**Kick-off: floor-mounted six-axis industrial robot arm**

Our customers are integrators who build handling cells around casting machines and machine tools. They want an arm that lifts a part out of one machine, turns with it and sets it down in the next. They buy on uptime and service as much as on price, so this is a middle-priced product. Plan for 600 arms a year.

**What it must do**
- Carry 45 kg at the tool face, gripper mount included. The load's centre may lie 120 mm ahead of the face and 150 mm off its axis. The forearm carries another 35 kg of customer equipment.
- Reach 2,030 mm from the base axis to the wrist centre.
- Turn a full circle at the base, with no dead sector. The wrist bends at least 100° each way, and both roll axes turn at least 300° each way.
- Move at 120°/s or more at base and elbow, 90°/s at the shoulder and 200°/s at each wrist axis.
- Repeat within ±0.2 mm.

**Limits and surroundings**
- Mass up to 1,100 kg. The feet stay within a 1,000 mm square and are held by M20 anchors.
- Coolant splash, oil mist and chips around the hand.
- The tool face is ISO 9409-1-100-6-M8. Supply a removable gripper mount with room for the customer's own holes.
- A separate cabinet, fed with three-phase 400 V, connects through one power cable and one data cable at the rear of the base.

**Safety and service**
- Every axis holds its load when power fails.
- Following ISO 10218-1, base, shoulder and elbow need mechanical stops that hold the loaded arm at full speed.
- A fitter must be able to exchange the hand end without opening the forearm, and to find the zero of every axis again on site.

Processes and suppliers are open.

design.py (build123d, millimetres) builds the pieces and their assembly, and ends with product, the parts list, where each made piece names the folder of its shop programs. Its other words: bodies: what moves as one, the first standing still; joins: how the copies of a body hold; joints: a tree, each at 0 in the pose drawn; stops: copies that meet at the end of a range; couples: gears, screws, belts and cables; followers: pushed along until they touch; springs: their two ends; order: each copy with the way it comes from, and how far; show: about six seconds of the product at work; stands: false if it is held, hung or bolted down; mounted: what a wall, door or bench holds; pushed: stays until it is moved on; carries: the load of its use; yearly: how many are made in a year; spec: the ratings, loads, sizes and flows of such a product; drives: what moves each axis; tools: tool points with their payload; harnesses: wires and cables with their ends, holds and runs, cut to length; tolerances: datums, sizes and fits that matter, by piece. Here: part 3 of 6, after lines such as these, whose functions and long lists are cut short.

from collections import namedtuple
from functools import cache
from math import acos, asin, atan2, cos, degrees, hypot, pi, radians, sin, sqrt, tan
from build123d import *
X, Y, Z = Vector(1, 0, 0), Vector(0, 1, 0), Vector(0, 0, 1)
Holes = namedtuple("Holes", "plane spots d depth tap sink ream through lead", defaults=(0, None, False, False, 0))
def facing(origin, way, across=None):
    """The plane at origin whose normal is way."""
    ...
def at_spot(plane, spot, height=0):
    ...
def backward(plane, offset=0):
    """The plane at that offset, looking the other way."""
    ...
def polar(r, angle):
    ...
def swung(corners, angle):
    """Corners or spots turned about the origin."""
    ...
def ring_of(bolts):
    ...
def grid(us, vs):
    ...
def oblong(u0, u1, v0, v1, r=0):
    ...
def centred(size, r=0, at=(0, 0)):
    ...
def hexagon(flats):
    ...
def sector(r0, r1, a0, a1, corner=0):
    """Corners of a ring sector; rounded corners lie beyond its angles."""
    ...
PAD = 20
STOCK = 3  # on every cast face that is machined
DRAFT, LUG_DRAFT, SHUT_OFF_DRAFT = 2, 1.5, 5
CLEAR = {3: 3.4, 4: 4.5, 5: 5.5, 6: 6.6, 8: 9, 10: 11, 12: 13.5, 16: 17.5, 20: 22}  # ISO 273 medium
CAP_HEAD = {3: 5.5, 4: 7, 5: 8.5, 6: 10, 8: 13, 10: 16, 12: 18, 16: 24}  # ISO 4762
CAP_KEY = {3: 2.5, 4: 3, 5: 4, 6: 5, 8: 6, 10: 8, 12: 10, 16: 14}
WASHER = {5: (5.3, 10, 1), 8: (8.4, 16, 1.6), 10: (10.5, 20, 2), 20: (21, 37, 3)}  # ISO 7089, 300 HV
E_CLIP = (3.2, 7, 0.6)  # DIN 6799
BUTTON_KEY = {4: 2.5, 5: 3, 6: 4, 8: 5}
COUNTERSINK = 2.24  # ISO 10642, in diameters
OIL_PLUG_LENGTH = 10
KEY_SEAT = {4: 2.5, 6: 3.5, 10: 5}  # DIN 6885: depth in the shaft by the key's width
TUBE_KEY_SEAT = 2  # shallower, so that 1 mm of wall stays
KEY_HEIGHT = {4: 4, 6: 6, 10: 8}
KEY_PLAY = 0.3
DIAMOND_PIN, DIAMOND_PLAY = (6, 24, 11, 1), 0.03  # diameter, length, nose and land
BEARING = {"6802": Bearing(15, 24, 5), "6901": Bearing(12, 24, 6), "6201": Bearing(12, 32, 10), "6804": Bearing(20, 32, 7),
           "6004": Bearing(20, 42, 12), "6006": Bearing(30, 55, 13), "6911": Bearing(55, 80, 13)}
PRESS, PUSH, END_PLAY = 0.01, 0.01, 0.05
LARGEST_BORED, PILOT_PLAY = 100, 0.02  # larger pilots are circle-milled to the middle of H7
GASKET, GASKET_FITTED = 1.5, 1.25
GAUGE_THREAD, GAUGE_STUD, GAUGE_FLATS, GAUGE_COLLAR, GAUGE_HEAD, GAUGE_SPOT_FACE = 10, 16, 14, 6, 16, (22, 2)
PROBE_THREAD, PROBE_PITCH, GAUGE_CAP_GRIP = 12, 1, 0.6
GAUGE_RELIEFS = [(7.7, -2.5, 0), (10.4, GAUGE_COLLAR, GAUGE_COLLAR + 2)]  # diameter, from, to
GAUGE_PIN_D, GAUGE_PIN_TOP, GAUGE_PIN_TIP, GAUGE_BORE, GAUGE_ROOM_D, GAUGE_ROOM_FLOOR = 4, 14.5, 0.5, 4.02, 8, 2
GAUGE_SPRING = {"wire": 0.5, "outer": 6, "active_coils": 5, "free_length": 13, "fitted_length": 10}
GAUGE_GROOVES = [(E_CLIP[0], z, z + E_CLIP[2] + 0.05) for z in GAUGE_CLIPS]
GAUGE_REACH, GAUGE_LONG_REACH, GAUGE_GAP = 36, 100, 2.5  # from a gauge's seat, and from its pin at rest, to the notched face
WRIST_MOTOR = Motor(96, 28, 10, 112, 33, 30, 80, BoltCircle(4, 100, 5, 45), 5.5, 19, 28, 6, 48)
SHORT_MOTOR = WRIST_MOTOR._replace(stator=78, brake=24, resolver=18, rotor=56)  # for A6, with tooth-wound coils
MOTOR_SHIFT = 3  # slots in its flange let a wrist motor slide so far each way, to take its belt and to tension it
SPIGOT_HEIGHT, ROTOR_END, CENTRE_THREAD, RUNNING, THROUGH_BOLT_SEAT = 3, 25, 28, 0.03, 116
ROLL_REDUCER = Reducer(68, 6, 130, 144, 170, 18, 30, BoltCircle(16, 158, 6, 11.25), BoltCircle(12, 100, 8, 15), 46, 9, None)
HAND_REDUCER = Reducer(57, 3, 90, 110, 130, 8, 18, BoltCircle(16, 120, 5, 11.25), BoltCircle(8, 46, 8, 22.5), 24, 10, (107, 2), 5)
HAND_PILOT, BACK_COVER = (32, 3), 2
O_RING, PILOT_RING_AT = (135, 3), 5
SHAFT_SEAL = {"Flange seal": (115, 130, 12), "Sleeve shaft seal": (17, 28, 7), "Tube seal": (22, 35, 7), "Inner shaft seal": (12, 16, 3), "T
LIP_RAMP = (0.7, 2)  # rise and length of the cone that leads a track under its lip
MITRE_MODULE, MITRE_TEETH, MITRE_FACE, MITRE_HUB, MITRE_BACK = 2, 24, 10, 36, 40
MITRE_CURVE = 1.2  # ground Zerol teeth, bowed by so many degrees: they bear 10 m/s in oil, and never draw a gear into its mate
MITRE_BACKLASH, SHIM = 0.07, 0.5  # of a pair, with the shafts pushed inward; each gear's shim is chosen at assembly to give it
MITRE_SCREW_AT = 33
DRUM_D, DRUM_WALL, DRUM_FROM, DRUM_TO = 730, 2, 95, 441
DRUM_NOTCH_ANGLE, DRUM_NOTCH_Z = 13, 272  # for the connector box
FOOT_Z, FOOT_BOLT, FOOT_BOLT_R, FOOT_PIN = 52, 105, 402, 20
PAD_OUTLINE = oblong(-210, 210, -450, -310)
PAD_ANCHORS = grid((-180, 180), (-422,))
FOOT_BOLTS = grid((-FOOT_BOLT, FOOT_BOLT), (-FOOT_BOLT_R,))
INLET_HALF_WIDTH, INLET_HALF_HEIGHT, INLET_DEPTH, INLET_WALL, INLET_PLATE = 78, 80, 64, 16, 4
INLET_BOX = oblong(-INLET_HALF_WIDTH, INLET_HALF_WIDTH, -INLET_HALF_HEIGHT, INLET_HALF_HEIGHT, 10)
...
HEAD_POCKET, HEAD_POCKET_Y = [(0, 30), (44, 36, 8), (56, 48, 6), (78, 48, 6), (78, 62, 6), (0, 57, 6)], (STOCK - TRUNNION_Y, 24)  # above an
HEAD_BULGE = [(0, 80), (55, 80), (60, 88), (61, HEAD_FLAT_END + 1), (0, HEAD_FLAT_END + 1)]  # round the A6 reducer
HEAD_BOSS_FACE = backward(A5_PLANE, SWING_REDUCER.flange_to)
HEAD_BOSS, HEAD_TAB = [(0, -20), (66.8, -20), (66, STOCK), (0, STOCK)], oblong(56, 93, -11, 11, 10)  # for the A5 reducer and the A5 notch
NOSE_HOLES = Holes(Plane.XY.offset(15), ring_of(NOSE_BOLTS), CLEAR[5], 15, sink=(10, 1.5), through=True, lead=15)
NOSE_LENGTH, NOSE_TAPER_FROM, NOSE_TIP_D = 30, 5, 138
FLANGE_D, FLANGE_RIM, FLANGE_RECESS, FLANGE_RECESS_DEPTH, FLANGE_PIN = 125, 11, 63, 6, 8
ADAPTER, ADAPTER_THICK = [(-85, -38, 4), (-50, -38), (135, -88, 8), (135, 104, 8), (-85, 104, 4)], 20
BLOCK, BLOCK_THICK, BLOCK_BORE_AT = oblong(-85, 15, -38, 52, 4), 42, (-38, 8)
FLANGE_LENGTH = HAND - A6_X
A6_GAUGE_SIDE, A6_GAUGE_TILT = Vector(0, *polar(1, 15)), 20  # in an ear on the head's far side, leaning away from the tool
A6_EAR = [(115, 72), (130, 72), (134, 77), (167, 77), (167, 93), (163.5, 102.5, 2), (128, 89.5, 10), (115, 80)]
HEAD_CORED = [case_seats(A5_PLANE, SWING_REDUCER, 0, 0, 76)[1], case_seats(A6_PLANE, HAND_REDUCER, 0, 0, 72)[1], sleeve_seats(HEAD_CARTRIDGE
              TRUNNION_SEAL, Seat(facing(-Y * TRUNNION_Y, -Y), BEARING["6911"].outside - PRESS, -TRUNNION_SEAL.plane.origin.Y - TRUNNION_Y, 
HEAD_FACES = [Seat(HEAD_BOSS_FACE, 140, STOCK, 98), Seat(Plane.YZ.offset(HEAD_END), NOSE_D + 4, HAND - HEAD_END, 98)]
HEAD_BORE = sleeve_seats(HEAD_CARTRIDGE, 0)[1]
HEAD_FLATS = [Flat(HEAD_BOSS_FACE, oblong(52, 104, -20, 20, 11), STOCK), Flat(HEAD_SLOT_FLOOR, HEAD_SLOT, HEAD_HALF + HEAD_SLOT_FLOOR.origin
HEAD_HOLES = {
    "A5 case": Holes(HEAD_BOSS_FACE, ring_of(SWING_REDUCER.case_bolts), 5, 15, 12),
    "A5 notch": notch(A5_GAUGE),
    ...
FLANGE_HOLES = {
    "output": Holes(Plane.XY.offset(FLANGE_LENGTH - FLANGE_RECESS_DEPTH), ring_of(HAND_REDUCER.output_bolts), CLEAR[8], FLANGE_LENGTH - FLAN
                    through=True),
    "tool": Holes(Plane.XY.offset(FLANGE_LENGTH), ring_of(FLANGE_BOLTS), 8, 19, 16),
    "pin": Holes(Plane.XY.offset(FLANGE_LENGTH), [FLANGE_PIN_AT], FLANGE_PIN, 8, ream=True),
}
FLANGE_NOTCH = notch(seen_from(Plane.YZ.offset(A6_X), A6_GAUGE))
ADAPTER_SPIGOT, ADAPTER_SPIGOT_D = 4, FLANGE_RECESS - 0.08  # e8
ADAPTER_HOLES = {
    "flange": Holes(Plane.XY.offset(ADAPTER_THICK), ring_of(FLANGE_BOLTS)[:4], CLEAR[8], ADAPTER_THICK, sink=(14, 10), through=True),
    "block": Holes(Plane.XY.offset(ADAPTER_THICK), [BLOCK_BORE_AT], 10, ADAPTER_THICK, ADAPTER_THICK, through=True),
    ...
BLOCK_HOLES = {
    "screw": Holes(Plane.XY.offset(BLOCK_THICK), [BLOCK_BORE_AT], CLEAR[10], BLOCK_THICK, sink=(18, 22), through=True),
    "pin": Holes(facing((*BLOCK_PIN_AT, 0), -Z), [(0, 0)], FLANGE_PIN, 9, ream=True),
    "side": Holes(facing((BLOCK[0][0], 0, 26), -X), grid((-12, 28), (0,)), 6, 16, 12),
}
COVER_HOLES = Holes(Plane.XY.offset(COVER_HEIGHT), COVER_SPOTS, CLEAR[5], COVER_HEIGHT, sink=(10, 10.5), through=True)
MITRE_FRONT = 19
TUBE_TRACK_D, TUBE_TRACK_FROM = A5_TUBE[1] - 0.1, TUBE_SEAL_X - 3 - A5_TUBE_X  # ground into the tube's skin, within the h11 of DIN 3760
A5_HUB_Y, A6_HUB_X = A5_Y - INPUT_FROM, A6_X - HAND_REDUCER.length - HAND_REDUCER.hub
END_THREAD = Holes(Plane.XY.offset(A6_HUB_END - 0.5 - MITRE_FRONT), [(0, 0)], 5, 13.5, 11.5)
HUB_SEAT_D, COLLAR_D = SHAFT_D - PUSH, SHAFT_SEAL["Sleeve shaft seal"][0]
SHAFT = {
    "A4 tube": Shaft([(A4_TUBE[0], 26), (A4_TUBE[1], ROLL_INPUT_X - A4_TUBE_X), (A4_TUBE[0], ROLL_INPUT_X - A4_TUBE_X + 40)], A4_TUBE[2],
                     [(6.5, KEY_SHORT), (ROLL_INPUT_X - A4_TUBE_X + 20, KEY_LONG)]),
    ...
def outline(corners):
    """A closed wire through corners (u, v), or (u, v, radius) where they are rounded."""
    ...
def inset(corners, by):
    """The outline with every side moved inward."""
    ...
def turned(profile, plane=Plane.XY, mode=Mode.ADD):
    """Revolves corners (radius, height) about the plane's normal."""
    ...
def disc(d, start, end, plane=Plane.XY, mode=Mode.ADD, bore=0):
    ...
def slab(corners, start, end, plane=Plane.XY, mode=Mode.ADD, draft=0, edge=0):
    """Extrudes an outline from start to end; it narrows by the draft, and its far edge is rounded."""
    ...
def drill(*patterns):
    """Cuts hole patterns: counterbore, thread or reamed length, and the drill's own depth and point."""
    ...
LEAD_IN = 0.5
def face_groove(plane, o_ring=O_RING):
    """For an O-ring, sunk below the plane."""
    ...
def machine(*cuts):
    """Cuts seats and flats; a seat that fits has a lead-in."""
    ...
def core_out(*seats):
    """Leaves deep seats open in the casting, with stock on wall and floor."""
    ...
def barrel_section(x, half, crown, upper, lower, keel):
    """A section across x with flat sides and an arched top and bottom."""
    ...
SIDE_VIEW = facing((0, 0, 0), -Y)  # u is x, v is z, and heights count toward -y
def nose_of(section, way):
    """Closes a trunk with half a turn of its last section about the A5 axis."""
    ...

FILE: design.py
@cache
def wrist_casting():
    near, far = -WRIST_SIDE - STOCK, WRIST_SIDE + FAR + STOCK
    sections = [Wire([*(Edge.make_tangent_arc((x, 0, s * crown), (0, y, -s * abs(y) * tan(radians(WRIST_DRAFT))), (x, y, s * side))
                        for s, y in grid((1, -1), (near, far))),
                      *(Edge.make_line((x, y, side), (x, y, -side)) for y in (near, far))]) for x, crown, side in WRIST_ROWS]
    with BuildPart() as wrist:
        add(Solid.make_loft(sections))
        extrude(Face(sections[-1]), -WRIST_ROWS[-1][0], X)
        nose_of(Pos(-WRIST_ROWS[-1][0], 0, 0) * sections[-1], 1)
        slab(WRIST_RAMP, -NECK_D, NECK_D, mode=Mode.SUBTRACT)
        turned(WRIST_COLLAR, Plane.YZ)
        with BuildSketch(WRIST_HOLES["neck"].plane):
            for angle in WRIST_BOLT_ANGLES:
                with Locations(polar(WRIST_BOLT_R + SCALLOP / 2, angle)):
                    SlotOverall(2 * SCALLOP, SCALLOP, angle)
        extrude(amount=80, mode=Mode.SUBTRACT)
        # Fork, with the reducer's pad and the gauge's ear on the far cheek, and the trunnion's boss on the near one.
        slab(A5_EAR, -A5_Y, -A5_GAUGE.origin.Y - GAUGE_SPOT_FACE[1], SIDE_VIEW)
        slab(FORK_GAP, -A5_Y - 1, FORK + 1, SIDE_VIEW, Mode.SUBTRACT)
        slab(CHEEK_PAD, -A5_Y - 2, -A5_Y + STOCK, SIDE_VIEW)
        disc(TRUNNION_BOSS_D, TRUNNION_BOSS_Y - STOCK, FORK + 2, SIDE_VIEW)
        disc(TRUNNION_D - 2 * STOCK, 0, WRIST_SIDE + STOCK + 1, SIDE_VIEW, Mode.SUBTRACT)
        # Gear chamber, and the ways of the sleeves.
        slab(WRIST_ROOM, WRIST_REAR - 5, WRIST_ROOM_END, Plane.YZ, Mode.SUBTRACT, edge=8)
        slab(WRIST_BAY, 0, -WRIST_BAY_END, SIDE_VIEW, Mode.SUBTRACT, edge=8)
        for cartridge in CARTRIDGES.values():
            disc(SLEEVE_D - 2 * STOCK, MITRE_FRONT, WRIST_SIDE + STOCK + cartridge.extra + 1, cartridge.plane, Mode.SUBTRACT)
    return wrist.part


def cover_outline(margin=0):
    return inset([(COVER_REAR, -COVER_HALF, COVER_CORNER), (COVER_HALF, -COVER_HALF, COVER_HALF), (COVER_HALF, COVER_HALF, COVER_HALF),
                  (COVER_REAR, COVER_HALF, COVER_CORNER)], margin)


@cache
def cover_casting():
    x, outer, inner = COVER_BOSS
    with BuildPart() as cover:
        slab(cover_outline(), -STOCK, COVER_HEIGHT, draft=DRAFT, edge=COVER_EDGE)
        slab(cover_outline(COVER_RIM), -STOCK - 1, COVER_HEIGHT - COVER_WALL, mode=Mode.SUBTRACT, draft=5, edge=4)
        slab(COVER_LABEL, COVER_HEIGHT - 1, COVER_HEIGHT + 1, draft=20)
        turned([(inner / 2 - 1, -1), (outer / 2 + 1, -1), (outer / 2 - 1, 1.5), (inner / 2 + 1, 1.5)], at_spot(Plane.XY, (x, 0), COVER_HEIGHT))
        turned([(0, -1), (COVER_PIP_D / 2 + 1, -1), (COVER_PIP_D / 2 - 1, 2, 2), (0, 2)], at_spot(Plane.XY, (x, 0), COVER_HEIGHT))
    return cover.part


@cache
def head_casting():
    sections = [barrel_section(x, HEAD_HALF, crown, side, -side, -crown) for x, crown, side in HEAD_ROWS]
    with BuildPart() as head:
        add(Solid.make_loft(sections))
        nose_of(sections[0], -1)
        turned([(0, 80), (NOSE_D / 2 - 4, 80), (NOSE_D / 2, 96, 40), (NOSE_D / 2, HEAD_END + STOCK), (0, HEAD_END + STOCK)], Plane.YZ)
        for s in (1, -1):
            slab(HEAD_FLAT, s * HEAD_HALF, s * 90, SIDE_VIEW, Mode.SUBTRACT, draft=-DRAFT)
        turned(HEAD_BULGE, Plane.YZ)
        turned(HEAD_BOSS, HEAD_BOSS_FACE)
        slab(HEAD_TAB, -20, STOCK, HEAD_BOSS_FACE, draft=DRAFT)
        slab(A6_EAR, -EAR_HALF, EAR_HALF, facing((0, 0, 0), X.cross(A6_GAUGE_SIDE)))
        slab(HEAD_ROOM, -HEAD_HALF, -HEAD_POCKET_Y[0], SIDE_VIEW, Mode.SUBTRACT)
        for s in (1, -1):
            slab([(x, s * z, *r) for x, z, *r in HEAD_POCKET], -HEAD_POCKET_Y[0], -HEAD_POCKET_Y[1], SIDE_VIEW, Mode.SUBTRACT)
        disc(70, 0, HEAD_HALF, SIDE_VIEW, Mode.SUBTRACT)
        core_out(*HEAD_CORED)
        disc(SLEEVE_D - 2 * STOCK, 0, HEAD_END, Plane.YZ, Mode.SUBTRACT)
    return head.part


def make_wrist_body():
    with BuildPart() as wrist:
        add(wrist_casting())
        machine(*WRIST_FLATS, *WRIST_SEATS)
        slab(inset(CHEEK_PAD, -2), -A5_Y, -A5_Y + STOCK + 1, SIDE_VIEW, Mode.SUBTRACT)
        disc(TRUNNION_BOSS_D + 2, 0, TRUNNION_BOSS_Y, SIDE_VIEW, Mode.SUBTRACT)
        drill(*WRIST_HOLES.values())
    return wrist.part


def make_belt_cover():
    with BuildPart() as cover:
        add(cover_casting())
        split(bisect_by=Plane.XY)
        drill(COVER_HOLES)
    return cover.part


def make_swinging_head():
    with BuildPart() as head:
        add(head_casting())
        machine(*HEAD_FACES, *HEAD_FLATS, *HEAD_CORED, HEAD_BORE)
        drill(*HEAD_HOLES.values())
    return head.part


@cache
def belt_box_casting():
    with BuildPart() as box:
        slab(BELT_BOX_FOOT, -STOCK, BELT_BOX_FLANGE, draft=DRAFT, edge=2)
        rooms, window = [], BELT_WINDOW_FACE.origin.X
        for k, (axis, low) in enumerate(BELT_BOX_STEPS.items()):
            near, top = BELT_BOX_HALF + 2 - k, BELT_BOX_TOP + 2 - k
            far, wall = (window - STOCK - 1, BELT_WINDOW_WALL + STOCK + 1) if k else (-near, BELT_BOX_WALL)
            slab(oblong(far, near, low, top, 12), BELT_BOX_FLANGE - 2, MOTOR_BACK[axis] + STOCK, draft=DRAFT / 2)
            rooms.append((oblong(far + wall, near - BELT_BOX_WALL, low + BELT_BOX_WALL, top - BELT_BOX_WALL, 4), MOTOR_BACK[axis] - BELT_BOX_BACK))
        for corners, height in rooms:
            slab(corners, -STOCK - 1, height, mode=Mode.SUBTRACT, draft=DRAFT / 2)
        slab(BELT_PORT, -STOCK - 1, rooms[0][1], mode=Mode.SUBTRACT, draft=SHUT_OFF_DRAFT)
        for plane in WRIST_MOTOR_PLANES.values():
            r = WRIST_MOTOR.spigot / 2 - STOCK
            turned([(0, -BELT_BOX_BACK - 1), (r, -BELT_BOX_BACK - 1), (r - 1, -2), (0, -2)], plane, Mode.SUBTRACT)
    return box.part


def make_belt_box():
    with BuildPart() as box:
        add(belt_box_casting())
        machine(*BELT_BOX_FLATS, *BELT_BOX_SEATS)
        drill(*BELT_BOX_HOLES.values())
    return box.part


# ================================================================ turned pieces
def stepped(corners, edge=LEAD_IN):
    """A turned section, run counter-clockwise, with its square outside corners chamfered."""
    points, profile = [Vector(*c) for c in corners], []
    for k, p in enumerate(points):
        a, b = p - points[k - 1], points[(k + 1) % len(points)] - p
        if p.X > 0 and a.cross(b).Z > 0 and abs(a.dot(b)) < 1e-6 and min(a.length, b.length) > 2 * edge:
            profile += [tuple(p - a.normalized() * edge)[:2], tuple(p + b.normalized() * edge)[:2]]
        else:
            profile.append((p.X, p.Y))
    return profile


def neck_section():
    face, seat, end, ball = NECK_TO - NECK_FROM, A4_X - NECK_FROM, NECK_END - NECK_FROM, BEARING["6004"]
    skirt, case, pilot, spigot = ROLL_REDUCER.flange / 2 + 1, ROLL_REDUCER.body / 2 + 2, (ROLL_REDUCER.output + PILOT_PLAY) / 2, (WRIST_SPIGOT - SLIP) / 2
    seal, floor, bore = SHAFT_SEAL["Tube seal"][1] / 2, TUBE_SEAL_X - NECK_FROM, NECK_BORE / 2
    return stepped([(skirt, 0), (NECK_D / 2, 0), (NECK_D / 2, face), (spigot, face), (spigot, face + NECK_SPIGOT), (NECK_NOSE_D / 2, face + NECK_SPIGOT),
                    (NECK_NOSE_D / 2, end), ((ball.outside - PRESS) / 2, end), ((ball.outside - PRESS) / 2, end - ball.width), (seal, end - ball.width), (seal, floor),
                    (bore, floor), (bore, seat), (pilot, seat), (pilot, seat - 4), (case, seat - 4), (case, 7), (skirt, 7)])


def nose_ring_section():
    seal_r, seal_z, bore = SHAFT_SEAL["Flange seal"][1] / 2, NOSE_LENGTH - SHAFT_SEAL["Flange seal"][2], (HAND_REDUCER.flange + PILOT_PLAY) / 2
    return stepped([(bore, 0), (NOSE_D / 2, 0), (NOSE_D / 2, NOSE_TAPER_FROM), (NOSE_TIP_D / 2, NOSE_LENGTH), (seal_r, NOSE_LENGTH), (seal_r, seal_z),
                    (seal_r - 2, seal_z), (seal_r - 2, seal_z - 2), (bore, seal_z - 2)])


def tool_flange_section():
    pilot, hub, rim, floor = (HAND_PILOT[0] - SLIP) / 2, SHAFT_SEAL["Flange seal"][0] / 2, FLANGE_LENGTH - FLANGE_RIM, FLANGE_LENGTH - FLANGE_RECESS_DEPTH
    return stepped([(0, 0.5 - HAND_PILOT[1]), (pilot, 0.5 - HAND_PILOT[1]), (pilot, 0), (hub, 0), (hub, rim), (FLANGE_D / 2, rim), (FLANGE_D / 2, FLANGE_LENGTH),
                    (FLANGE_RECESS / 2, FLANGE_LENGTH), (FLANGE_RECESS / 2, floor), (0, floor)])


def sleeve_bore(extra=0):
    """From the flange inward; heights count from the apex of the mitre pair."""
    ball, end = BEARING["6201"], SLEEVE_END + extra
    _, seal_d, seal_width = SHAFT_SEAL["Sleeve shaft seal"]
    seat, land, shoulder, floor = ball.outside / 2, seal_d / 2 - 1.5, end - ball.width - END_PLAY, SLEEVE_SEAL_AT + seal_width
    return [(seat, end), (seat, shoulder), (land, shoulder), (land, floor), (seal_d / 2, floor), (seal_d / 2, MITRE_BACK + ball.width), (seat, MITRE_BACK + ball.width),
            (seat, MITRE_BACK)]


def sleeve_section(extra=0):
    r, rim, flange = (SLEEVE_D + PRESS) / 2, SLEEVE_FLANGE_D / 2, SLEEVE_FLANGE_AT + extra
    return stepped([(r, MITRE_BACK), (r, flange), (rim, flange), (rim, SLEEVE_END + extra), *sleeve_bore(extra)])


def trunnion_section():
    """Journal, seal track and seat; the journal reaches in over the gear's hub."""
    ball, skirt, rim = BEARING["6911"], MITRE_HUB / 2 + 2, TRUNNION_FLANGE_D / 2
    journal, track, seat, step = (ball.bore - PUSH) / 2, SHAFT_SEAL["Trunnion seal"][0] / 2, (TRUNNION_D + PRESS) / 2, TRUNNION_Y + ball.width + SHIM
    return stepped([(skirt, TRUNNION_Y - 1), (journal, TRUNNION_Y - 1), (journal, step), (track - LIP_RAMP[0], step), (track, step + LIP_RAMP[1]), (track, TRUNNION_BOSS_Y - 1),
                    (seat, TRUNNION_BOSS_Y), (seat, SLEEVE_FLANGE_AT), (rim, SLEEVE_FLANGE_AT), (rim, SLEEVE_END), *sleeve_bore(), (skirt, MITRE_BACK)])


def hub_spacer_section():
    return stepped([corner[:2] for corner in oblong((SHAFT_D + 2 * SLIP) / 2, COLLAR_D / 2, 0, A6_HUB_X - SLEEVE_END)], 0.3)


def sleeve_groove(extra):
    return (SLEEVE_GROOVE[0], *(z + extra for z in SLEEVE_GROOVE[1:]))


def sleeve_cap_section():
    relief = BEARING["6201"].outside / 2 - 2
    return stepped([(0, 1), (relief, 1), (relief, 0), (SLEEVE_FLANGE_D / 2, 0), (SLEEVE_FLANGE_D / 2, SLEEVE_CAP), (0, SLEEVE_CAP)])


def dog_section():
    sink, bore = CAP_HEAD[16] / 2 + 0.5, CLEAR[16] / 2
    return stepped([(bore, 0), ((DOG_D - SLIP) / 2, 0), ((DOG_D - SLIP) / 2, DOG_LENGTH), (sink, DOG_LENGTH), (sink, DOG_LENGTH - 16), (bore, DOG_LENGTH - 16)])


def gauge_section():
    """Over the corners of its hexagon, and without the threads' reliefs."""
    r, stud, collar, nose, room = GAUGE_BORE / 2, GAUGE_THREAD / 2, GAUGE_FLATS / sqrt(3) + 0.2, PROBE_THREAD / 2, GAUGE_ROOM_D / 2
    return [(r, -GAUGE_STUD), (stud - 1, -GAUGE_STUD), (stud, 1 - GAUGE_STUD), (stud, 0), (collar - 1, 0), (collar, 0.6), (collar, GAUGE_COLLAR - 0.6),
            (collar - 1, GAUGE_COLLAR), (nose, GAUGE_COLLAR), (nose, GAUGE_HEAD - 0.7), (nose - 0.7, GAUGE_HEAD), (room, GAUGE_HEAD), (room, GAUGE_ROOM_FLOOR), (r, GAUGE_ROOM_FLOOR)]


def gauge_pin_section(reach):
    r, tip, end = GAUGE_PIN_D / 2, GAUGE_PIN_TIP / 2, GAUGE_GAP - reach
    return [(0, end), (tip, end), (r, end + r - tip), (r, GAUGE_PIN_TOP - 0.3), (r - 0.3, GAUGE_PIN_TOP), (0, GAUGE_PIN_TOP)]


def pulley_section(name):
    p, r, rim, end = PULLEY[name], PULLEY_D[name] / 2, PULLEY_NOSE + PULLEY_RIM, PULLEY_LENGTH
    if p.bearing:
        ball = BEARING[p.bearing]
        seat = (ball.outside - PRESS) / 2
        far = [(r, end), (seat, end), (seat, end - ball.width), (p.bore / 2, end - ball.width)]
    else:
        far = [(r, end - PULLEY_NOSE), (p.nose / 2, end - PULLEY_NOSE), (p.nose / 2, end), (p.bore / 2, end)]
    return stepped([(p.bore / 2, 0), (p.nose / 2, 0), (p.nose / 2, PULLEY_NOSE), (r + PULLEY_RIM_RISE, PULLEY_NOSE), (r + PULLEY_RIM_RISE, rim), (r, rim), *far], 0.3)


def step_size(d):
    """A step of a bearing's size is its journal."""
    return d + PRESS * (d in (SHAFT_D, A5_TUBE[0], A4_TUBE[0]))


def shaft_section(shaft, stock=0):
    """With stock, as it is turned before grinding."""
    corners, start = [(shaft.bore / 2, 0)], 0
    for d, end in shaft.steps:
        r, rise = round(d) / 2 + stock if stock else step_size(d) / 2, LIP_RAMP[0] + stock
        if corners[-1] == (r, start):
            corners.pop()
        else:
            corners.append((r, start))
        corners += [(r, end - rise * LIP_RAMP[1] / LIP_RAMP[0]), (r - rise, end)] if d == COLLAR_D else [(r, end)]
        start = end
    for d, depth in shaft.seats:
        corners += [(d / 2, start), (d / 2, start - depth)]
        start -= depth
    return stepped(corners + [(shaft.bore / 2, start)], 0.3 + stock)


def roller_section():
    """Heights count from the floor of the belt channel."""
    ball, end = BEARING["6802"], ROLLER_GAP + ROLLER_LENGTH
    seat, land, low, high = (ball.outside - PRESS) / 2, ball.outside / 2 - 1, ROLLER_BEARINGS[0] + ball.width, ROLLER_BEARINGS[1]
    return stepped([(seat, ROLLER_GAP), (ROLLER_D / 2, ROLLER_GAP), (ROLLER_D / 2, end), (seat, end), (seat, high), (land, high), (land, low), (seat, low)], 0.3)


def eccentric_section():
    journal, (collar, height) = (BEARING["6802"].bore - PUSH) / 2, ECCENTRIC_COLLAR
    return stepped([(0, 0), (collar / 2, 0), (collar / 2, height), (journal, height), (journal, ECCENTRIC_LENGTH), (0, ECCENTRIC_LENGTH)], 0.3)


def sleeve_holes(extra=0, bolts=SLEEVE_BOLTS, jacks=SLEEVE_JACKS):
    """Those for its screws, and two threads by which it is jacked out."""
    face, thick = Plane.XY.offset(SLEEVE_END + extra), SLEEVE_END - SLEEVE_FLANGE_AT
    return [Holes(face, ring_of(bolts), CLEAR[bolts.thread], thick, through=True), Holes(face, ring_of(jacks), jacks.thread, thick, thick, through=True)]


TRUNNION_HOLES = sleeve_holes(0, TRUNNION_BOLTS, TRUNNION_JACKS)
SLEEVE_CAP_HOLES = Holes(Plane.XY.offset(SLEEVE_CAP), ring_of(SLEEVE_BOLTS), CLEAR[4], SLEEVE_CAP, through=True)
# The clamping screw's hole, and one for the pin wrench that turns the eccentric.
ECCENTRIC_HOLES = [Holes(Plane.XY.offset(ECCENTRIC_LENGTH), [(-ECCENTRIC_THROW, 0)], CLEAR[5], ECCENTRIC_LENGTH, through=True),
                   Holes(Plane.XY.offset(ECCENTRIC_LENGTH), [(4, 0)], 3, 6)]


def turned_piece(section, *patterns):
    with BuildPart() as piece:
        turned(section)
        if patterns:
            drill(*patterns)
    return piece.part


def make_wrist_neck():
    with BuildPart() as neck:
        turned(neck_section())
        face_groove(NECK_HOLES["wrist"].plane)
        drill(*NECK_HOLES.values(), NECK_NOTCH)
    return neck.part


def make_nose_ring():
    return turned_piece(nose_ring_section(), NOSE_HOLES)


def make_tool_flange():
    return turned_piece(tool_flange_section(), *FLANGE_HOLES.values(), FLANGE_NOTCH)


def grooves(outside, *cuts):
    """Turns grooves (diameter, from, to) into a piece that is no larger than outside."""
    for d, start, end in cuts:
        disc(outside + 1, start, end, mode=Mode.SUBTRACT, bore=d)


def make_bearing_sleeve(extra=0):
    with BuildPart() as sleeve:
        turned(sleeve_section(extra))
        grooves(SLEEVE_D, sleeve_groove(extra))
        drill(*sleeve_holes(extra))
    return sleeve.part


def make_trunnion_sleeve():
    return turned_piece(trunnion_section(), *TRUNNION_HOLES)


def make_hub_spacer():
    return turned_piece(hub_spacer_section())

def make_sleeve_cap():
    return turned_piece(sleeve_cap_section(), SLEEVE_CAP_HOLES)


def make_tension_roller():
    return turned_piece(roller_section())


def make_roller_eccentric():
    return turned_piece(eccentric_section(), *ECCENTRIC_HOLES)


def make_stop_dog():
    return turned_piece(dog_section())


def make_zeroing_gauge():
    with BuildPart() as gauge:
        turned(gauge_section())
        slab(hexagon(GAUGE_FLATS), -GAUGE_STUD, GAUGE_HEAD, mode=Mode.INTERSECT)
        grooves(PROBE_THREAD, *GAUGE_RELIEFS)
    return gauge.part


def make_gauge_pin(reach):
    with BuildPart() as pin:
        turned(gauge_pin_section(reach))
        grooves(GAUGE_PIN_D, *GAUGE_GROOVES)
    return pin.part


def key_seat(d, width):
    return TUBE_KEY_SEAT if d in (A4_TUBE[0], A5_TUBE[0]) else KEY_SEAT[width]


def key_top(bore, width):
    """From the axis to the top of a DIN 6885 key."""
    return bore / 2 - key_seat(bore, width) + KEY_HEIGHT[width]


def key_outline(middle, length, width):
    return oblong(-width / 2, width / 2, middle - length / 2, middle + length / 2, width / 2)


def keyway(bore, width, start, end, play=0):
    slab(oblong(0, key_top(bore, width) + KEY_PLAY, -(width + play) / 2, (width + play) / 2), start, end, mode=Mode.SUBTRACT)


def pulley_screw(name):
    """The set screw over the key."""
    r, wall = PULLEY_D[name] / 2, (PULLEY_D[name] - PULLEY[name].bore) / 2
    return Holes(facing((r, 0, PULLEY_SCREW_AT), X), [(0, 0)], 5, wall, wall, through=True)


def pulley_groove(name):
    """The edges of the groove on +x, counter-clockwise: tip radius, flank, round bottom, flank, tip radius."""
    rim, root = PULLEY_D[name] / 2, PULLEY_D[name] / 2 - PULLEY_GROOVE_DEPTH
    along, across = Vector(polar(1, PULLEY_FLANK_ANGLE)), Vector(polar(1, PULLEY_FLANK_ANGLE + 90))
    foot = X * (root + PULLEY_GROOVE_R) + across * PULLEY_GROOVE_R
    offset = foot.dot(across) + PULLEY_TIP_R
    centre = across * offset + along * sqrt((rim - PULLEY_TIP_R) ** 2 - offset ** 2)
    left = [centre + way.normalized() * PULLEY_TIP_R for way in (centre, centre.normalized() - across, -across)] + [foot]
    right = [Vector(p.X, -p.Y) for p in reversed(left)]
    return [Edge.make_three_point_arc(*left[:3]), Edge.make_line(*left[2:]), Edge.make_three_point_arc(foot, X * root, right[0]), Edge.make_line(*right[:2]),
            Edge.make_three_point_arc(*right[1:])]


def make_pulley(name):
    p, groove, outside = PULLEY[name], pulley_groove(name), X * (PULLEY_D[name] / 2 + PULLEY_RIM_RISE)
    start, end = groove[0] @ 0, groove[-1] @ 1
    with BuildPart() as pulley:
        turned(pulley_section(name))
        with BuildSketch(Plane.XY.offset(PULLEY_NOSE + PULLEY_RIM)), PolarLocations(0, p.teeth):
            add(Face(Wire([*groove, Edge.make_line(end, outside), Edge.make_line(outside, start)])))
        extrude(amount=PULLEY_LENGTH, mode=Mode.SUBTRACT)
        keyway(p.bore, p.key, 0, PULLEY_LENGTH)
        drill(pulley_screw(name))
    return pulley.part


def key_floor(shaft):
    return key_top(round(shaft.steps[0][0]), 4) - KEY_HEIGHT[4]


def make_shaft(name):
    shaft = SHAFT[name]
    with BuildPart() as piece:
        turned(shaft_section(shaft))
        for middle, length in shaft.keys:
            slab(key_outline(middle, length, 4), key_floor(shaft), key_floor(shaft) + 4, Plane.YZ, Mode.SUBTRACT)
        if name == "A6 input shaft":
            drill(END_THREAD)
    return piece.part


# ================================================================ milled pieces
PAD_HOLES = [Holes(Plane.XY.offset(PAD), FOOT_BOLTS, 20, PAD, PAD, through=True), Holes(Plane.XY.offset(PAD), PAD_ANCHORS, CLEAR[20], PAD, through=True),
             Holes(Plane.XY.offset(PAD), [(0, -FOOT_BOLT_R)], FOOT_PIN, PAD, ream=True, through=True)]
STRIP_HOLES = Holes(Plane.XY.offset(STRIP_THICK), STRIP_SPOTS, CLEAR[10], STRIP_THICK, sink=(18, 10.5), through=True)
STRIP_END = Holes(facing((*polar(sum(STRIP_R) / 2, STRIP_ANGLES[1]), BUFFER_D / 2 + 2), (*polar(1, STRIP_ANGLES[1] + 90), 0), Z), [(0, 0)], 8, 21, 17)
SHOE_HOLES = [Holes(Plane.XY.offset(SHOE[2]), SHOE_SCREW, CLEAR[8], SHOE[2], through=True),
              Holes(facing((SHOE[2], 0, CRASH_Y - HEEL_TO), X), [(0, 0)], CRASH_BUFFER[2], SHOE[2], SHOE[2], through=True)]
CLAMP_OUTLINE = [(-CLAMP_SIDE / 2, CLAMP_GAP / 2), (CLAMP_SIDE / 2, CLAMP_GAP / 2), (CLAMP_SIDE / 2, CLAMP_EAR[1], 1), (*CLAMP_EAR, 5.5), (CLAMP_EAR[0], CLAMP_SIDE / 2, 10),
                 (-CLAMP_EAR[0], CLAMP_SIDE / 2, 10), (-CLAMP_EAR[0], CLAMP_EAR[1], 5.5), (-CLAMP_SIDE / 2, CLAMP_EAR[1], 1)]
CLAMP_HOLES = {
    "fixing": Holes(Plane.XY.offset(CLAMP_LENGTH), [s for s in CLAMP_SPOTS if s[1] > 0], CLEAR[6], CLAMP_LENGTH, sink=(11, 6.5), through=True),
    "cross": Holes(facing((CLAMP_CROSS, CLAMP_EAR[1], CLAMP_LENGTH / 2), Y), [(0, 0)], CLEAR[6], CLAMP_EAR[1], through=True),
    "thread": Holes(facing((-CLAMP_CROSS, CLAMP_EAR[1], CLAMP_LENGTH / 2), Y), [(0, 0)], 6, CLAMP_EAR[1], CLAMP_EAR[1], through=True),
}


def flat_piece(corners, thick, *patterns):
    with BuildPart() as piece:
        slab(corners, 0, thick)
        drill(*patterns)
    return piece.part


def make_floor_pad():
    return flat_piece(PAD_OUTLINE, PAD, *PAD_HOLES)


def make_buffer_shoe():
    leg, tab, wall = SHOE
    with BuildPart() as shoe:
        slab([(wall, wall), (wall - tab, wall), (wall - tab, 0), (0, 0), (0, wall - leg), (wall, wall - leg)], -SHOE_LENGTH / 2, SHOE_LENGTH / 2, SIDE_VIEW)
        drill(*SHOE_HOLES)
    return shoe.part


def make_stop_strip():
    return flat_piece(sector(*STRIP_R, *STRIP_ANGLES), STRIP_THICK, STRIP_HOLES, STRIP_END)


def make_adapter_block():
    return flat_piece(BLOCK, BLOCK_THICK, *BLOCK_HOLES.values())


def make_adapter_plate():
    with BuildPart() as plate:
        slab(ADAPTER, 0, ADAPTER_THICK)
        disc(ADAPTER_SPIGOT_D, -ADAPTER_SPIGOT, 0)
        chamfer(plate.edges().group_by(Axis.Z)[0], LEAD_IN)
        drill(*ADAPTER_HOLES.values())
    return plate.part


def clamp_face():
    with BuildSketch(mode=Mode.PRIVATE) as half:
        add(Face(outline(CLAMP_OUTLINE)))
        Circle(CUFF_D / 2, mode=Mode.SUBTRACT)
    return half.face()


def make_clamp_half():
    with BuildPart() as half:
        extrude(clamp_face(), CLAMP_LENGTH)
        drill(*CLAMP_HOLES.values())
    return half.part


def make_spout_tube():
    width, depth = SPOUT_SLIT
    with BuildPart() as tube:
        disc(SPOUT_D, 0, SPOUT_LENGTH, bore=CUFF_D)
        with BuildSketch(Plane.XY.offset(SPOUT_LENGTH)):
            for angle in (0, 90):
                Rectangle(2 * SPOUT_D, width, angle)
        extrude(amount=-depth, mode=Mode.SUBTRACT)
    return tube.part


def make_trailing_stop():
    """Its ends are cut to lie flat on the foam blocks."""
    half, reach = TRACK_WIDTH / 2 - SLIDER_PLAY, TRACK_HALF_ANGLE - SLIDER_TRAVEL
    with BuildPart() as stop:
        slab(sector(TRACK_R - half, TRACK_R + half, 180 - reach, 180 + reach), 0, TRACK_DEPTH - 2 * SLIDER_PLAY)
        for side in (-1, 1):
            slab(swung(centred((2 * TRACK_WIDTH, TRACK_BUFFER[1]), at=(TRACK_R, 0)), 180 + side * reach), 0, TRACK_DEPTH, mode=Mode.SUBTRACT)
        fillet(stop.edges().filter_by(Axis.Z), 3)
        disc(SLIDER_NOSE_D, 0, SLIDER_HEIGHT, facing(-X * TRACK_R, Z))
    return stop.part


# ================================================================ sheet pieces
def sheet_piece(corners, thick, holes=(), windows=()):
    """A flat blank with round holes (diameter, spots) and windows."""
    with BuildPart() as piece:
        with BuildSketch():
            add(Face(outline(corners)))
            for d, spots in holes:
                with Locations(*spots):
                    Circle(d / 2, mode=Mode.SUBTRACT)
            for window in windows:
                add(window, mode=Mode.SUBTRACT)
        extrude(amount=thick)
    return piece.part


SPOUT_HOLES = Holes(Plane.XY.offset(SPOUT_FLANGE), ring_of(SPOUT_BOLTS), CLEAR[SPOUT_BOLTS.thread], SPOUT_FLANGE, through=True)
BRACKET_HOLES = {
    "foot": Holes(BRACKET_FOOT, LINK_HOLES["saddles"].spots, 8, BRACKET_THICK, BRACKET_THICK, through=True),
    "saddle": Holes(backward(SADDLE_SEAT, -BRACKET_THICK), grid((-SADDLE.screw, SADDLE.screw), (0,)), CLEAR[8], BRACKET_THICK, through=True),
}


def make_spout_flange():
    with BuildPart() as flange:
        waist, ear, reach = SPOUT_FLANGE_D / 2, SPOUT_EAR_D / 2, SPOUT_BOLTS.d / 2
        slope = asin((waist - ear) / reach)
        half = [(waist / sin(slope), 0, ear), (0, waist / cos(slope), waist)]
        slab(swung(half + swung(half, 180), SPOUT_BOLTS.first), 0, SPOUT_FLANGE)
        disc(CABLE_WAY, 0, SPOUT_FLANGE, mode=Mode.SUBTRACT)
        drill(SPOUT_HOLES)
    return flange.part


def make_saddle_bracket():
    """Drawn about the shoulder axis, as it stands in the link."""
    x, y, t = BRACKET_LEG.origin.X, BRACKET_FOOT.origin.Y, BRACKET_THICK
    toe = SADDLE_SCREW + BRACKET_MARGIN
    with BuildPart() as bracket:
        slab([(x, y, BRACKET_BEND + t), (toe, y), (toe, y + t), (x + t, y + t, BRACKET_BEND), (x + t, LINK_INNER), (x, LINK_INNER)], 0, WINDOW_Z)
        slab([(y - 1, BRACKET_Z[0]), *BRACKET_ARM, (y - 1, BRACKET_Z[1])], -1, toe - x + 1, BRACKET_LEG, Mode.INTERSECT)
        drill(*BRACKET_HOLES.values())
    return bracket.part


def shifted(spots, by):
    return [(u + by[0], v + by[1]) for u, v in spots]


SOCKET_PLATE_HOLES = Holes(Plane.XY.offset(INLET_PLATE), shifted(MOTOR_SOCKET_SCREWS, MOTOR_SOCKET_AT), 4, INLET_PLATE, INLET_PLATE, through=True)
DATA_SOCKET_HOLES = SOCKET_PLATE_HOLES._replace(spots=shifted(DATA_SOCKET_SCREWS, DATA_SOCKET_AT), d=3)
PLATE_EARTH_HOLE = SOCKET_PLATE_HOLES._replace(spots=[PLATE_EARTH_AT], d=6)
BOARD_COVER_HOLES = Holes(Plane.XY.offset(BOARD_COVER_THICK), shifted(PROBE_SOCKET_SCREWS, PROBE_SOCKET_AT), 4, BOARD_COVER_THICK, BOARD_COVER_THICK, through=True)


def make_socket_plate():
    return sheet_piece(INLET_BOX, INLET_PLATE,
                       [(CLEAR[6], BASE_HOLES["inlet"].spots), (4, SOCKET_PLATE_HOLES.spots), (3, DATA_SOCKET_HOLES.spots), (6, [PLATE_EARTH_AT]), (DATA_SOCKET_HOLE, [DATA_SOCKET_AT])],
                       [Face(outline(centred(MOTOR_SOCKET_CUTOUT, 2, MOTOR_SOCKET_AT)))])


def make_board_cover():
    return sheet_piece(BOARD_COVER, BOARD_COVER_THICK, [(CLEAR[5], COLUMN_HOLES["board cover"].spots), (4, BOARD_COVER_HOLES.spots),
                                                         (PROBE_SOCKET_HOLE, [PROBE_SOCKET_AT]), (BLIND_PLUG_D, BLIND_PLUGS)])


def make_slot_cover():
    return sheet_piece(SLOT_COVER, SLOT_COVER_THICK, [(CLEAR[6], COLUMN_HOLES["slot cover"].spots)])


def make_track_lid():
    reach = SLIDER_TRAVEL + TRACK_BUFFER_GIVE
    with BuildSketch() as slot:
        SlotArc(Edge.make_circle(TRACK_R, start_angle=180 - reach, end_angle=180 + reach), SLIDER_NOSE_D + 2)
    return sheet_piece(TRACK_LID_OUTLINE, TRACK_LID, [(CLEAR[8], BASE_HOLES["track"].spots)], [slot.face()])


def make_socket_gasket():
    return sheet_piece(inset(INLET_BOX, 0.5), GASKET, [(CLEAR[6], BASE_HOLES["inlet"].spots)], [Face(outline(INLET_ROOM))])


def make_belt_box_lid():
    return sheet_piece(BELT_LID, BELT_LID_THICK, [(CLEAR[4], BELT_BOX_HOLES["lid"].spots)])


def make_belt_port_lid():
    return sheet_piece(BELT_PORT_LID, BELT_LID_THICK, [(CLEAR[4], BELT_PORT_SPOTS)])


def shim(bore, outside, bolts):
    return sheet_piece(centred((outside, outside), outside / 2), SHIM, [(bore + 3, [(0, 0)]), (CLEAR[bolts.thread], ring_of(bolts))])


def make_sleeve_shim():
    return shim(SLEEVE_D, SLEEVE_FLANGE_D, SLEEVE_BOLTS)


def make_trunnion_shim():
    return shim(TRUNNION_D, TRUNNION_FLANGE_D, TRUNNION_BOLTS)


def make_board_gasket():
    return sheet_piece(BOARD_FRAME, BOARD_GASKET, [(WASHER[5][1] + 0.2, COLUMN_HOLES["board cover"].spots)], [Face(outline(inset(BOARD_POCKET, 1)))])


def make_link_plate():
    return sheet_piece(centred(DARK_PLATE, 12), DARK_PLATE_THICK)


def make_cover_gasket():
    return sheet_piece(cover_outline(0.5), GASKET, [(CLEAR[5], COVER_SPOTS)], [Face(outline(cover_outline(COVER_RIM)))])


def make_hatch_lid():
    return sheet_piece(HATCH_LID, HATCH_LID_THICK, [(CLEAR[6], COLUMN_HOLES["hatch"].spots)])


def make_glide_tray():
    return sheet_piece(TRAY, GLIDE, [(TRAY_SLEEVE[1] + 0.4, TRAY_SPOTS)])


def countersinks(*planes):
    with Locations(*planes):
        CounterSinkHole(CLEAR[6] / 2, COUNTERSINK * 6 / 2, 10, counter_sink_angle=90)


def countersunk_piece(corners, thick, spots):
    with BuildPart() as piece:
        slab(corners, 0, thick)
        countersinks(*(at_spot(Plane.XY, spot, thick) for spot in spots))
    return piece.part


def make_plate_cover():
    return countersunk_piece(PLATE_COVER, PLATE_COVER_THICK, COLUMN_HOLES["plate cover"].spots)


def make_glide_pad():
    return countersunk_piece(GLIDE_PAD, GLIDE, BASE_HOLES["glide pad"].spots)


def wedge(start, end):
    return [(0, 0), *(polar(2 * DRUM_D, a) for a in (start, (start + end) / 2, end))]


def make_glide_liner():
    with BuildPart() as liner:
        disc(2 * (SHELF_R + GLIDE), LINER_FROM, LINER_TO, bore=2 * SHELF_R)
        for half, top in ((LINER_SEAM_ANGLE, LINER_TO), (LINER_NOTCH_ANGLE, LINER_NOTCH_Z)):
            slab(wedge(180 - half, 180 + half), LINER_FROM, top, mode=Mode.SUBTRACT)
        slab(LINER_WINDOW, 0, DRUM_D, Plane.YZ, Mode.SUBTRACT)
        countersinks(*(plane.offset(GLIDE) for plane in LINER_SCREWS))
    return liner.part


def make_drum_guard(side):
    """The left (1) or right (-1) half shell."""
    with BuildPart() as drum:
        disc(DRUM_D, DRUM_FROM, DRUM_TO, bore=DRUM_D - 2 * DRUM_WALL)
        slab(wedge(side * DRUM_SEAM_ANGLE, side * (180 - DRUM_SEAM_ANGLE)), DRUM_FROM, DRUM_TO, mode=Mode.INTERSECT)
        slab(wedge(side * (180 - DRUM_NOTCH_ANGLE), side * 181), DRUM_FROM, DRUM_NOTCH_Z, mode=Mode.SUBTRACT)
        for angle in DRUM_SCREW_ANGLES:
            slab(centred((CLEAR[6], DRUM_SLOT), CLEAR[6] / 2), -1, DRUM_WALL + 1, BASE_HOLES[f"drum {side * angle}"].plane, Mode.SUBTRACT)
    return drum.part


# ================================================================ standard parts
def hex_socket(key, floor, top):
    slab(hexagon(key), floor, top, mode=Mode.SUBTRACT)


@cache
def make_screw(name):
    """A screw by its name; the origin is on the face that bears."""
    standard, size = name.split(" M")
    d, length = map(int, size.split("x"))
    shank = [(0, -length), (d / 2 - 0.5, -length), (d / 2, 0.5 - length)]
    with BuildPart() as screw:
        if standard == "ISO4762":
            r = CAP_HEAD[d] / 2
            turned([*shank, (d / 2, 0), (r, 0), (r, 0.9 * d), (r - 0.1 * d, d), (0, d)])
            hex_socket(CAP_KEY[d], 0.45 * d, d)
        elif standard == "ISO7380":
            turned([*shank, (d / 2, 0), (0.875 * d, 0), (0.875 * d, 0.55 * d, 0.47 * d), (0, 0.55 * d)])
            hex_socket(BUTTON_KEY[d], 0.2 * d, d)
        elif standard == "ISO10642":
            turned([*shank, (d / 2, (1 - COUNTERSINK) * d / 2), (COUNTERSINK * d / 2, 0), (0, 0)])
            hex_socket(BUTTON_KEY[d], -0.4 * d, 0)
        elif standard == "ISO4026":
            turned([*shank, (d / 2, 0), (0, 0)])
            hex_socket(d / 2, -2.3, 0)
        else:
            turned([*shank, (d / 2, 0), (0, 0)])
            slab([polar(1.5 * d / sqrt(3), 60 * k) for k in range(6)], 0, 0.625 * d)
    return screw.part


def ring(bore, outside, start, end, edge=0):
    corners = [(bore / 2, start), (outside / 2, start), (outside / 2, end), (bore / 2, end)]
    return turned_piece(stepped(corners, edge) if edge else corners)


def make_dowel(d, length):
    return ring(0, d, 0, length, d / 10)


def make_diamond_pin(collar=None):
    """Its nose, at z = 0, is relieved to two lands that look along y; its shank is pressed in."""
    d, length, nose, land = DIAMOND_PIN
    with BuildPart() as pin:
        add(make_dowel(d + 2 * PRESS, length))
        if collar:
            disc(collar[0], nose, nose + collar[1])
        disc(2 * d, 0, nose, mode=Mode.SUBTRACT, bore=d - DIAMOND_PLAY)
        for angle in (0, 180):
            slab(swung([(land / 2, -d / 2), (d, -d / 2), (d, d / 2), (land / 2, d / 2), (0.4 * d, 0)], angle), 0, nose, mode=Mode.SUBTRACT)
    return pin.part


def make_bearing_ring(name, inner):
    b = BEARING[name]
    track = b.bore + 0.32 * (b.outside - b.bore)
    return ring(b.bore, track, 0, b.width) if inner else ring(track + 0.6, b.outside, 0, b.width, 0.3)


def make_key(length):
    with BuildPart() as key:
        slab(key_outline(0, length, 4), 0, KEY_HEIGHT[4], Plane.YZ)
    return key.part


def make_washer(d):
    bore, outside, thick = WASHER[d]
    return ring(bore, outside, 0, thick)


def make_o_ring(bore, cord):
    with BuildPart() as seal:
        Torus((bore + cord) / 2, cord / 2)
    return seal.part


def make_shaft_seal(name):
    """Its lip looks toward z = 0, the side of the lubricant."""
    shaft, bore, width = (TUBE_TRACK_D if name == "Tube seal" else SHAFT_SEAL[name][0]) / 2, SHAFT_SEAL[name][1] / 2, SHAFT_SEAL[name][2]
    section = [(0.8, 0), (1, 0), (1, 1), (0.06, 1), (0.15, 0.6), (0, 0.3), (0, 0.25), (0.15, 0.12), (0.35, 0.12), (0.35, 0.8), (0.8, 0.8)]
    return turned_piece([(shaft + u * (bore - shaft), v * width) for u, v in section])


def make_pull_dowel():
    r, length = (PULL_DOWEL[0] + PRESS) / 2, PULL_DOWEL[1]
    return turned_piece(stepped([(0, 0), (r, 0), (r, length), (0, length)]), Holes(Plane.XY.offset(length), [(0, 0)], 4, 10, 6))


def make_e_clip():
    groove, outside, thick = E_CLIP
    with BuildPart() as clip:
        disc(outside, 0, thick, bore=groove)
        slab([(0, -0.42 * groove), (outside / 2, -0.6 * groove), (outside / 2, 0.6 * groove), (0, 0.42 * groove)], 0, thick, mode=Mode.SUBTRACT)
    return clip.part


def make_gauge_spring():
    return ring(GAUGE_SPRING["outer"] - 2 * GAUGE_SPRING["wire"], GAUGE_SPRING["outer"], 0, GAUGE_SPRING["fitted_length"])


def make_track_buffer():
    with BuildPart() as block:
        slab(TRACK_BLOCK, 0, TRACK_BUFFER[2])
    return block.part


def make_conduit_cuff():
    r, body, end = CONDUIT_D / 2, (CUFF_D + CUFF_SQUEEZE) / 2, CLAMP_LENGTH + CUFF_COLLAR
    return turned_piece([(r, 0), (body, 0), (body, CLAMP_LENGTH), (CUFF_COLLAR_D / 2, CLAMP_LENGTH), (CUFF_COLLAR_D / 2, end, 1.5), (r + 4, end, 1.5), (r, CLAMP_LENGTH + 4, 30)])


def make_hose_clip():
    """Band, worm housing and the worm's hexagon head."""
    thick, width = HOSE_CLIP
    worm = facing((SPOUT_D / 2 + 5.5, 0, width / 2), Y)
    with BuildPart() as clip:
        disc(SPOUT_D + 2 * thick, 0, width)
        slab(oblong(-7, 5, -5, 5, 3), -10, 10, worm)
        slab(hexagon(7), 10, 16, worm)
        disc(SPOUT_D, 0, width, mode=Mode.SUBTRACT)
    return clip.part


def make_buffer(d, length, thread, stud):
    return turned_piece([(0, -stud), (thread / 2, -stud), (thread / 2, 0), (d / 2, 0), (d / 2, length, d / 10), (0, length)])


def make_gauge_cap():
    r = (PROBE_THREAD - GAUGE_CAP_GRIP) / 2
    return turned_piece([(0, GAUGE_HEAD), (r, GAUGE_HEAD), (r, GAUGE_COLLAR + 1), (r + 1, GAUGE_COLLAR + 1), (r + 1, GAUGE_HEAD + 2, 2), (0, GAUGE_HEAD + 2)])


def make_oil_plug():
    with BuildPart() as plug:
        turned(stepped([(0, -OIL_PLUG_LENGTH), (6, -OIL_PLUG_LENGTH), (6, 0), (8.5, 0), (8.5, 3), (0, 3)]))
        hex_socket(6, -4, 3)
    return plug.part


def make_cap(d, wall):
    """A plastic plug that snaps into a hole of that diameter."""
    r, barb = d / 2, 0.4
    return turned_piece([(0, 0), (r - 1.5, 0), (r - 1.5, -wall - 3), (r - 0.6, -wall - 3), (r + barb, -wall - 0.1), (r, -wall - 0.1), (r, 0), (r + 4, 0), (r + 4, 3, 2), (0, 3)])


def make_grommet(d, wall, bore=0):
    """A rubber plug whose barb comes through the wall: solid round its bore, or hollow and blind."""
    hole = d / 2
    rim = [(hole - 1, -wall - 3), (hole + GROMMET_BARB, -wall), (hole, -wall), (hole, 0), (hole + GROMMET_LIP, 0), (hole + GROMMET_LIP, GROMMET_LIP, 2), (bore / 2, GROMMET_LIP)]
    return turned_piece(rim + ([(bore / 2, -wall - 3)] if bore else [(0, 1), (hole - 3, 1), (hole - 3, -wall - 3)]))


def make_gland(g):
    """Its shoulder lies on z = 0; body and pressure nut are drawn as one"""
    end, r = -GLAND_WALL - GLAND_NUT - 1, g.flats / 2 - 0.5
    with BuildPart() as gland:
        turned([(0, end), (g.thread / 2, end), (g.thread / 2, 0), (r, 0), (r, GLAND_HEAD, 4), (0, GLAND_HEAD)])
        for start, stop in ((0, GLAND_NUT), (2 * GLAND_NUT, GLAND_HEAD - GLAND_NUT)):
            slab(hexagon(g.flats), start, stop)
        for spot, bore in g.holes:
            disc(bore, end, GLAND_HEAD, at_spot(Plane.XY, spot), Mode.SUBTRACT)
    return gland.part


def make_gland_nut(g):
    return sheet_piece(hexagon(g.flats), GLAND_NUT, [(g.thread, [(0, 0)])])

def earth_way(k):
    """The mouth of the k-th of the earth block's nine terminals."""
    return facing(((k - 5) * EARTH_PITCH, 0, EARTH_BLOCK[2]), Z)


def make_earth_block():
    with BuildPart() as block:
        for size in (EARTH_BLOCK_FOOT, EARTH_BLOCK):
            slab(centred(size, 2), 0, size[2])
        for k in range(1, 10):
            disc(4.8, -3, 0, earth_way(k), Mode.SUBTRACT)
        drill(Holes(Plane.XY.offset(EARTH_BLOCK_FOOT[2]), EARTH_BLOCK_SCREWS, CLEAR[4], EARTH_BLOCK_FOOT[2], through=True))
    return block.part


def make_cable_clamp(block, hole=CLEAR[6], depth=None):
    """A plastic block clamp that stands on z = 0, with its bore along y."""
    size, rise, bore, screw = block
    with BuildPart() as clamp:
        slab(centred(size, 5), 0, size[2])
        disc(bore, -size[1], size[1], facing(Z * rise, Y), Mode.SUBTRACT)
        for side in (-1, 1):
            disc(hole, 0, depth or size[2], facing(X * side * screw, Z), Mode.SUBTRACT)
    return clamp.part


def make_spacer():
    with BuildPart() as spacer:
        slab(hexagon(5.5), 0, BOARD_SPACER)
        disc(3, -6, 0)
        disc(3, BOARD_SPACER - 7, BOARD_SPACER, mode=Mode.SUBTRACT)
    return spacer.part


def make_heavy_socket(size, insert, screws):
    """A bulkhead housing with its locking lever; the insert reaches through the panel."""
    width, length, height = size
    with BuildPart() as socket:
        slab(centred(size, 4), 0, 4)
        slab(centred((width - 1, length - 23), 5), 4, height, edge=2)
        slab(centred(insert, 2), 0, -SOCKET_INSERT)
        slab(oblong(width / 2 - 2, width / 2 + 6, 20 - length / 2, length / 2 - 20, 2), height / 3, height - 6, edge=1.5)
        slab(centred((width - 9, length - 31), 3), height - 6, height, mode=Mode.SUBTRACT)
        drill(Holes(Plane.XY.offset(4), screws, CLEAR[4], 4, through=True))
    return socket.part


def make_data_socket():
    with BuildPart() as socket:
        slab(centred((32, 32), 3), 0, 3)
        disc(23, 3, 22)
        disc(DATA_SOCKET_HOLE - 0.5, -SOCKET_INSERT, 0)
        disc(19, 10, 22, mode=Mode.SUBTRACT)
        drill(Holes(Plane.XY.offset(3), DATA_SOCKET_SCREWS, CLEAR[3], 3, through=True))
    return socket.part


def make_resolver_board():
    return sheet_piece(centred(BOARD_SIZE), BOARD_THICK, [(3.2, BOARD_SPOTS), (3, BOARD_PEGS)])


def make_belt(centres, *pulleys):
    """Its back, as it lies on two pulleys along x."""
    def loop(rise):
        large, small = (PULLEY_D[name] / 2 + rise for name in pulleys)
        flare = tan(pi / 4 + asin((large - small) / centres) / 2)
        return [(-large, -large * flare, large), (centres + small, -small / flare, small), (centres + small, small / flare, small), (-large, large * flare, large)]

    with BuildPart() as belt:
        slab(loop(BELT_BACK), -BELT_WIDTH / 2, BELT_WIDTH / 2)
        slab(loop(0), -BELT_WIDTH / 2, BELT_WIDTH / 2, mode=Mode.SUBTRACT)
    return belt.part


def make_wrist_belt(rear):
    """Its back, on pulleys at x = rear and 0, with one strand pressed in by the roller."""
    roller, tips = Vector(ROLLER_AT[0] + ECCENTRIC_THROW, ROLLER_AT[1]), PULLEY_D["Wrist pulley"] / 2
    reach = tips + ROLLER_D / 2 + BELT_BACK
    fall, rise = (degrees(asin(reach / hypot(run, roller.Y)) - atan2(roller.Y, run)) for run in (roller.X - rear, -roller.X))

    def loop(r):
        dent = roller + polar((reach - r) / cos(radians(fall + rise) / 2), (rise - fall) / 2 - 90)
        return [(rear - r, -r, r), (r, -r, r), (r, r * tan(radians(45 + rise / 2)), r), (dent.X, dent.Y, reach - r), (rear - r, r * tan(radians(45 + fall / 2)), r)]

    with BuildPart() as belt:
        slab(loop(tips + BELT_BACK), -BELT_WIDTH / 2, BELT_WIDTH / 2)
        slab(loop(tips), -BELT_WIDTH / 2, BELT_WIDTH / 2, mode=Mode.SUBTRACT)
    return belt.part


def make_coupling():
    with BuildPart() as coupling:
        turned(stepped([(SHAFT_D / 2, 0), (COUPLING_NOSE / 2, 0), (COUPLING_NOSE / 2, 2), (COUPLING_D / 2, 2), (COUPLING_D / 2, COUPLING_LENGTH),
                        (WRIST_MOTOR.shaft / 2, COUPLING_LENGTH), (WRIST_MOTOR.shaft / 2, COUPLING_STEP), (SHAFT_D / 2, COUPLING_STEP)]))
        keyway(SHAFT_D, 4, 0, COUPLING_STEP)
        keyway(WRIST_MOTOR.shaft, WRIST_MOTOR.key, COUPLING_STEP, COUPLING_LENGTH)
        disc(5, 0, COUPLING_D, facing(Z * COUPLING_SCREW_AT, X), Mode.SUBTRACT)
        disc(5, 0, COUPLING_D, facing(Z * COUPLING_MOTOR_SCREW_AT, Y), Mode.SUBTRACT)
    return coupling.part


def make_muff():
    with BuildPart() as muff:
        turned(stepped([(SHAFT_D / 2, 0), (MUFF_D / 2, 0), (MUFF_D / 2, MUFF_LENGTH), (SHAFT_D / 2, MUFF_LENGTH)], 1.5))
        keyway(SHAFT_D, 4, 0, MUFF_LENGTH, MUFF_KEY_PLAY)
        disc(5, 0, MUFF_D, facing(Z * MUFF_SCREW_AT, X), Mode.SUBTRACT)
    return muff.part


def make_mitre_gear(bore, hand):
    """A right-hand (1) or left-hand (-1) Zerol mitre gear with its apex at the origin; the teeth stand a quarter pitch off the key."""
    pitch_r = MITRE_MODULE * MITRE_TEETH / 2
    cone = pitch_r * sqrt(2)
    toe = 1 - MITRE_FACE / cone

    def heel(height):
        return Vector(pitch_r + height / sqrt(2), 0, pitch_r - height / sqrt(2))

    def flank(height, side):
        roll = acos(min(1, cone * cos(radians(20)) / (cone + height)))
        half = (pi * MITRE_MODULE + MITRE_BACKLASH) / (4 * cone) + tan(roll) - roll - tan(radians(20)) + radians(20)
        return heel(height) + Y * side * half * (cone + height)

    def gap(size):
        left, right = ([flank(h * MITRE_MODULE, side) * size for h in (-1.25, 0, 1.15)] for side in (-1, 1))
        return Wire([Edge.make_three_point_arc(*left), Edge.make_line(left[2], right[2]), Edge.make_three_point_arc(*right[::-1]), Edge.make_line(right[0], left[0])])

    tip, back, nose = heel(MITRE_MODULE), heel(-2 * MITRE_MODULE), bore / 2 + 1.4
    with BuildPart() as gear:
        turned([(bore / 2, MITRE_FRONT), (2 * pitch_r * toe - MITRE_FRONT, MITRE_FRONT), (tip.X * toe, tip.Z * toe), (tip.X, tip.Z), (back.X, back.Z), (MITRE_HUB / 2, back.Z),
                (MITRE_HUB / 2, MITRE_BACK - 2), (nose, MITRE_BACK - 2), (nose, MITRE_BACK), (bore / 2, MITRE_BACK)])
        with PolarLocations(0, MITRE_TEETH, 90 / MITRE_TEETH):
            add(Solid.make_loft([gap(toe - 0.05), gap((toe + 1) / 2).rotate(Axis.Z, hand * MITRE_CURVE), gap(1.05)]), mode=Mode.SUBTRACT)
        keyway(bore, 4, MITRE_FRONT, MITRE_BACK)
        disc(5, 0, MITRE_HUB, facing(Z * MITRE_SCREW_AT, X), Mode.SUBTRACT)
    return gear.part


# ================================================================ motors and reducers
def motor_outline(m, less):
    """The square frame with its corners cut back for the flange screws."""
    a, b = m.side / 2 - less, m.side / 2 - less - m.corner
    return [(*p, 4) for p in ((a, -b), (a, b), (b, a), (-b, a), (-a, b), (-a, -b), (-b, -a), (b, -a))]


def make_stator(m):
    """Flange and wound frame; the flange's face is at z = 0, and the shaft points down."""
    with BuildPart() as stator:
        slab(centred((m.side, m.side), m.side / 8), 0, m.flange)
        slab(motor_outline(m, 4), m.flange, m.stator, edge=1.5)
        turned(stepped([(0, -SPIGOT_HEIGHT), (m.spigot / 2, -SPIGOT_HEIGHT), (m.spigot / 2, 1), (0, 1)]))
        disc(m.shaft + 1.06, -SPIGOT_HEIGHT, m.stator, mode=Mode.SUBTRACT)
        disc(m.rotor + 1, ROTOR_END - 0.1, m.stator - ROTOR_END + 0.1, mode=Mode.SUBTRACT)
        if m.spigot > O_RING[0] - 10:
            face_groove(backward(Plane.XY))
        for spot in ring_of(m.bolts):
            slab(centred((m.hole, m.hole + 2 * MOTOR_SHIFT * (m is WRIST_MOTOR)), m.hole / 2, spot), 0, m.flange, mode=Mode.SUBTRACT)
        if m is SHORT_MOTOR:
            motor_sockets(m)
    return stator.part


def round_cover(d, start, length):
    turned([(0, start), (d / 2, start), (d / 2, start + length, length / 3), (0, start + length)])
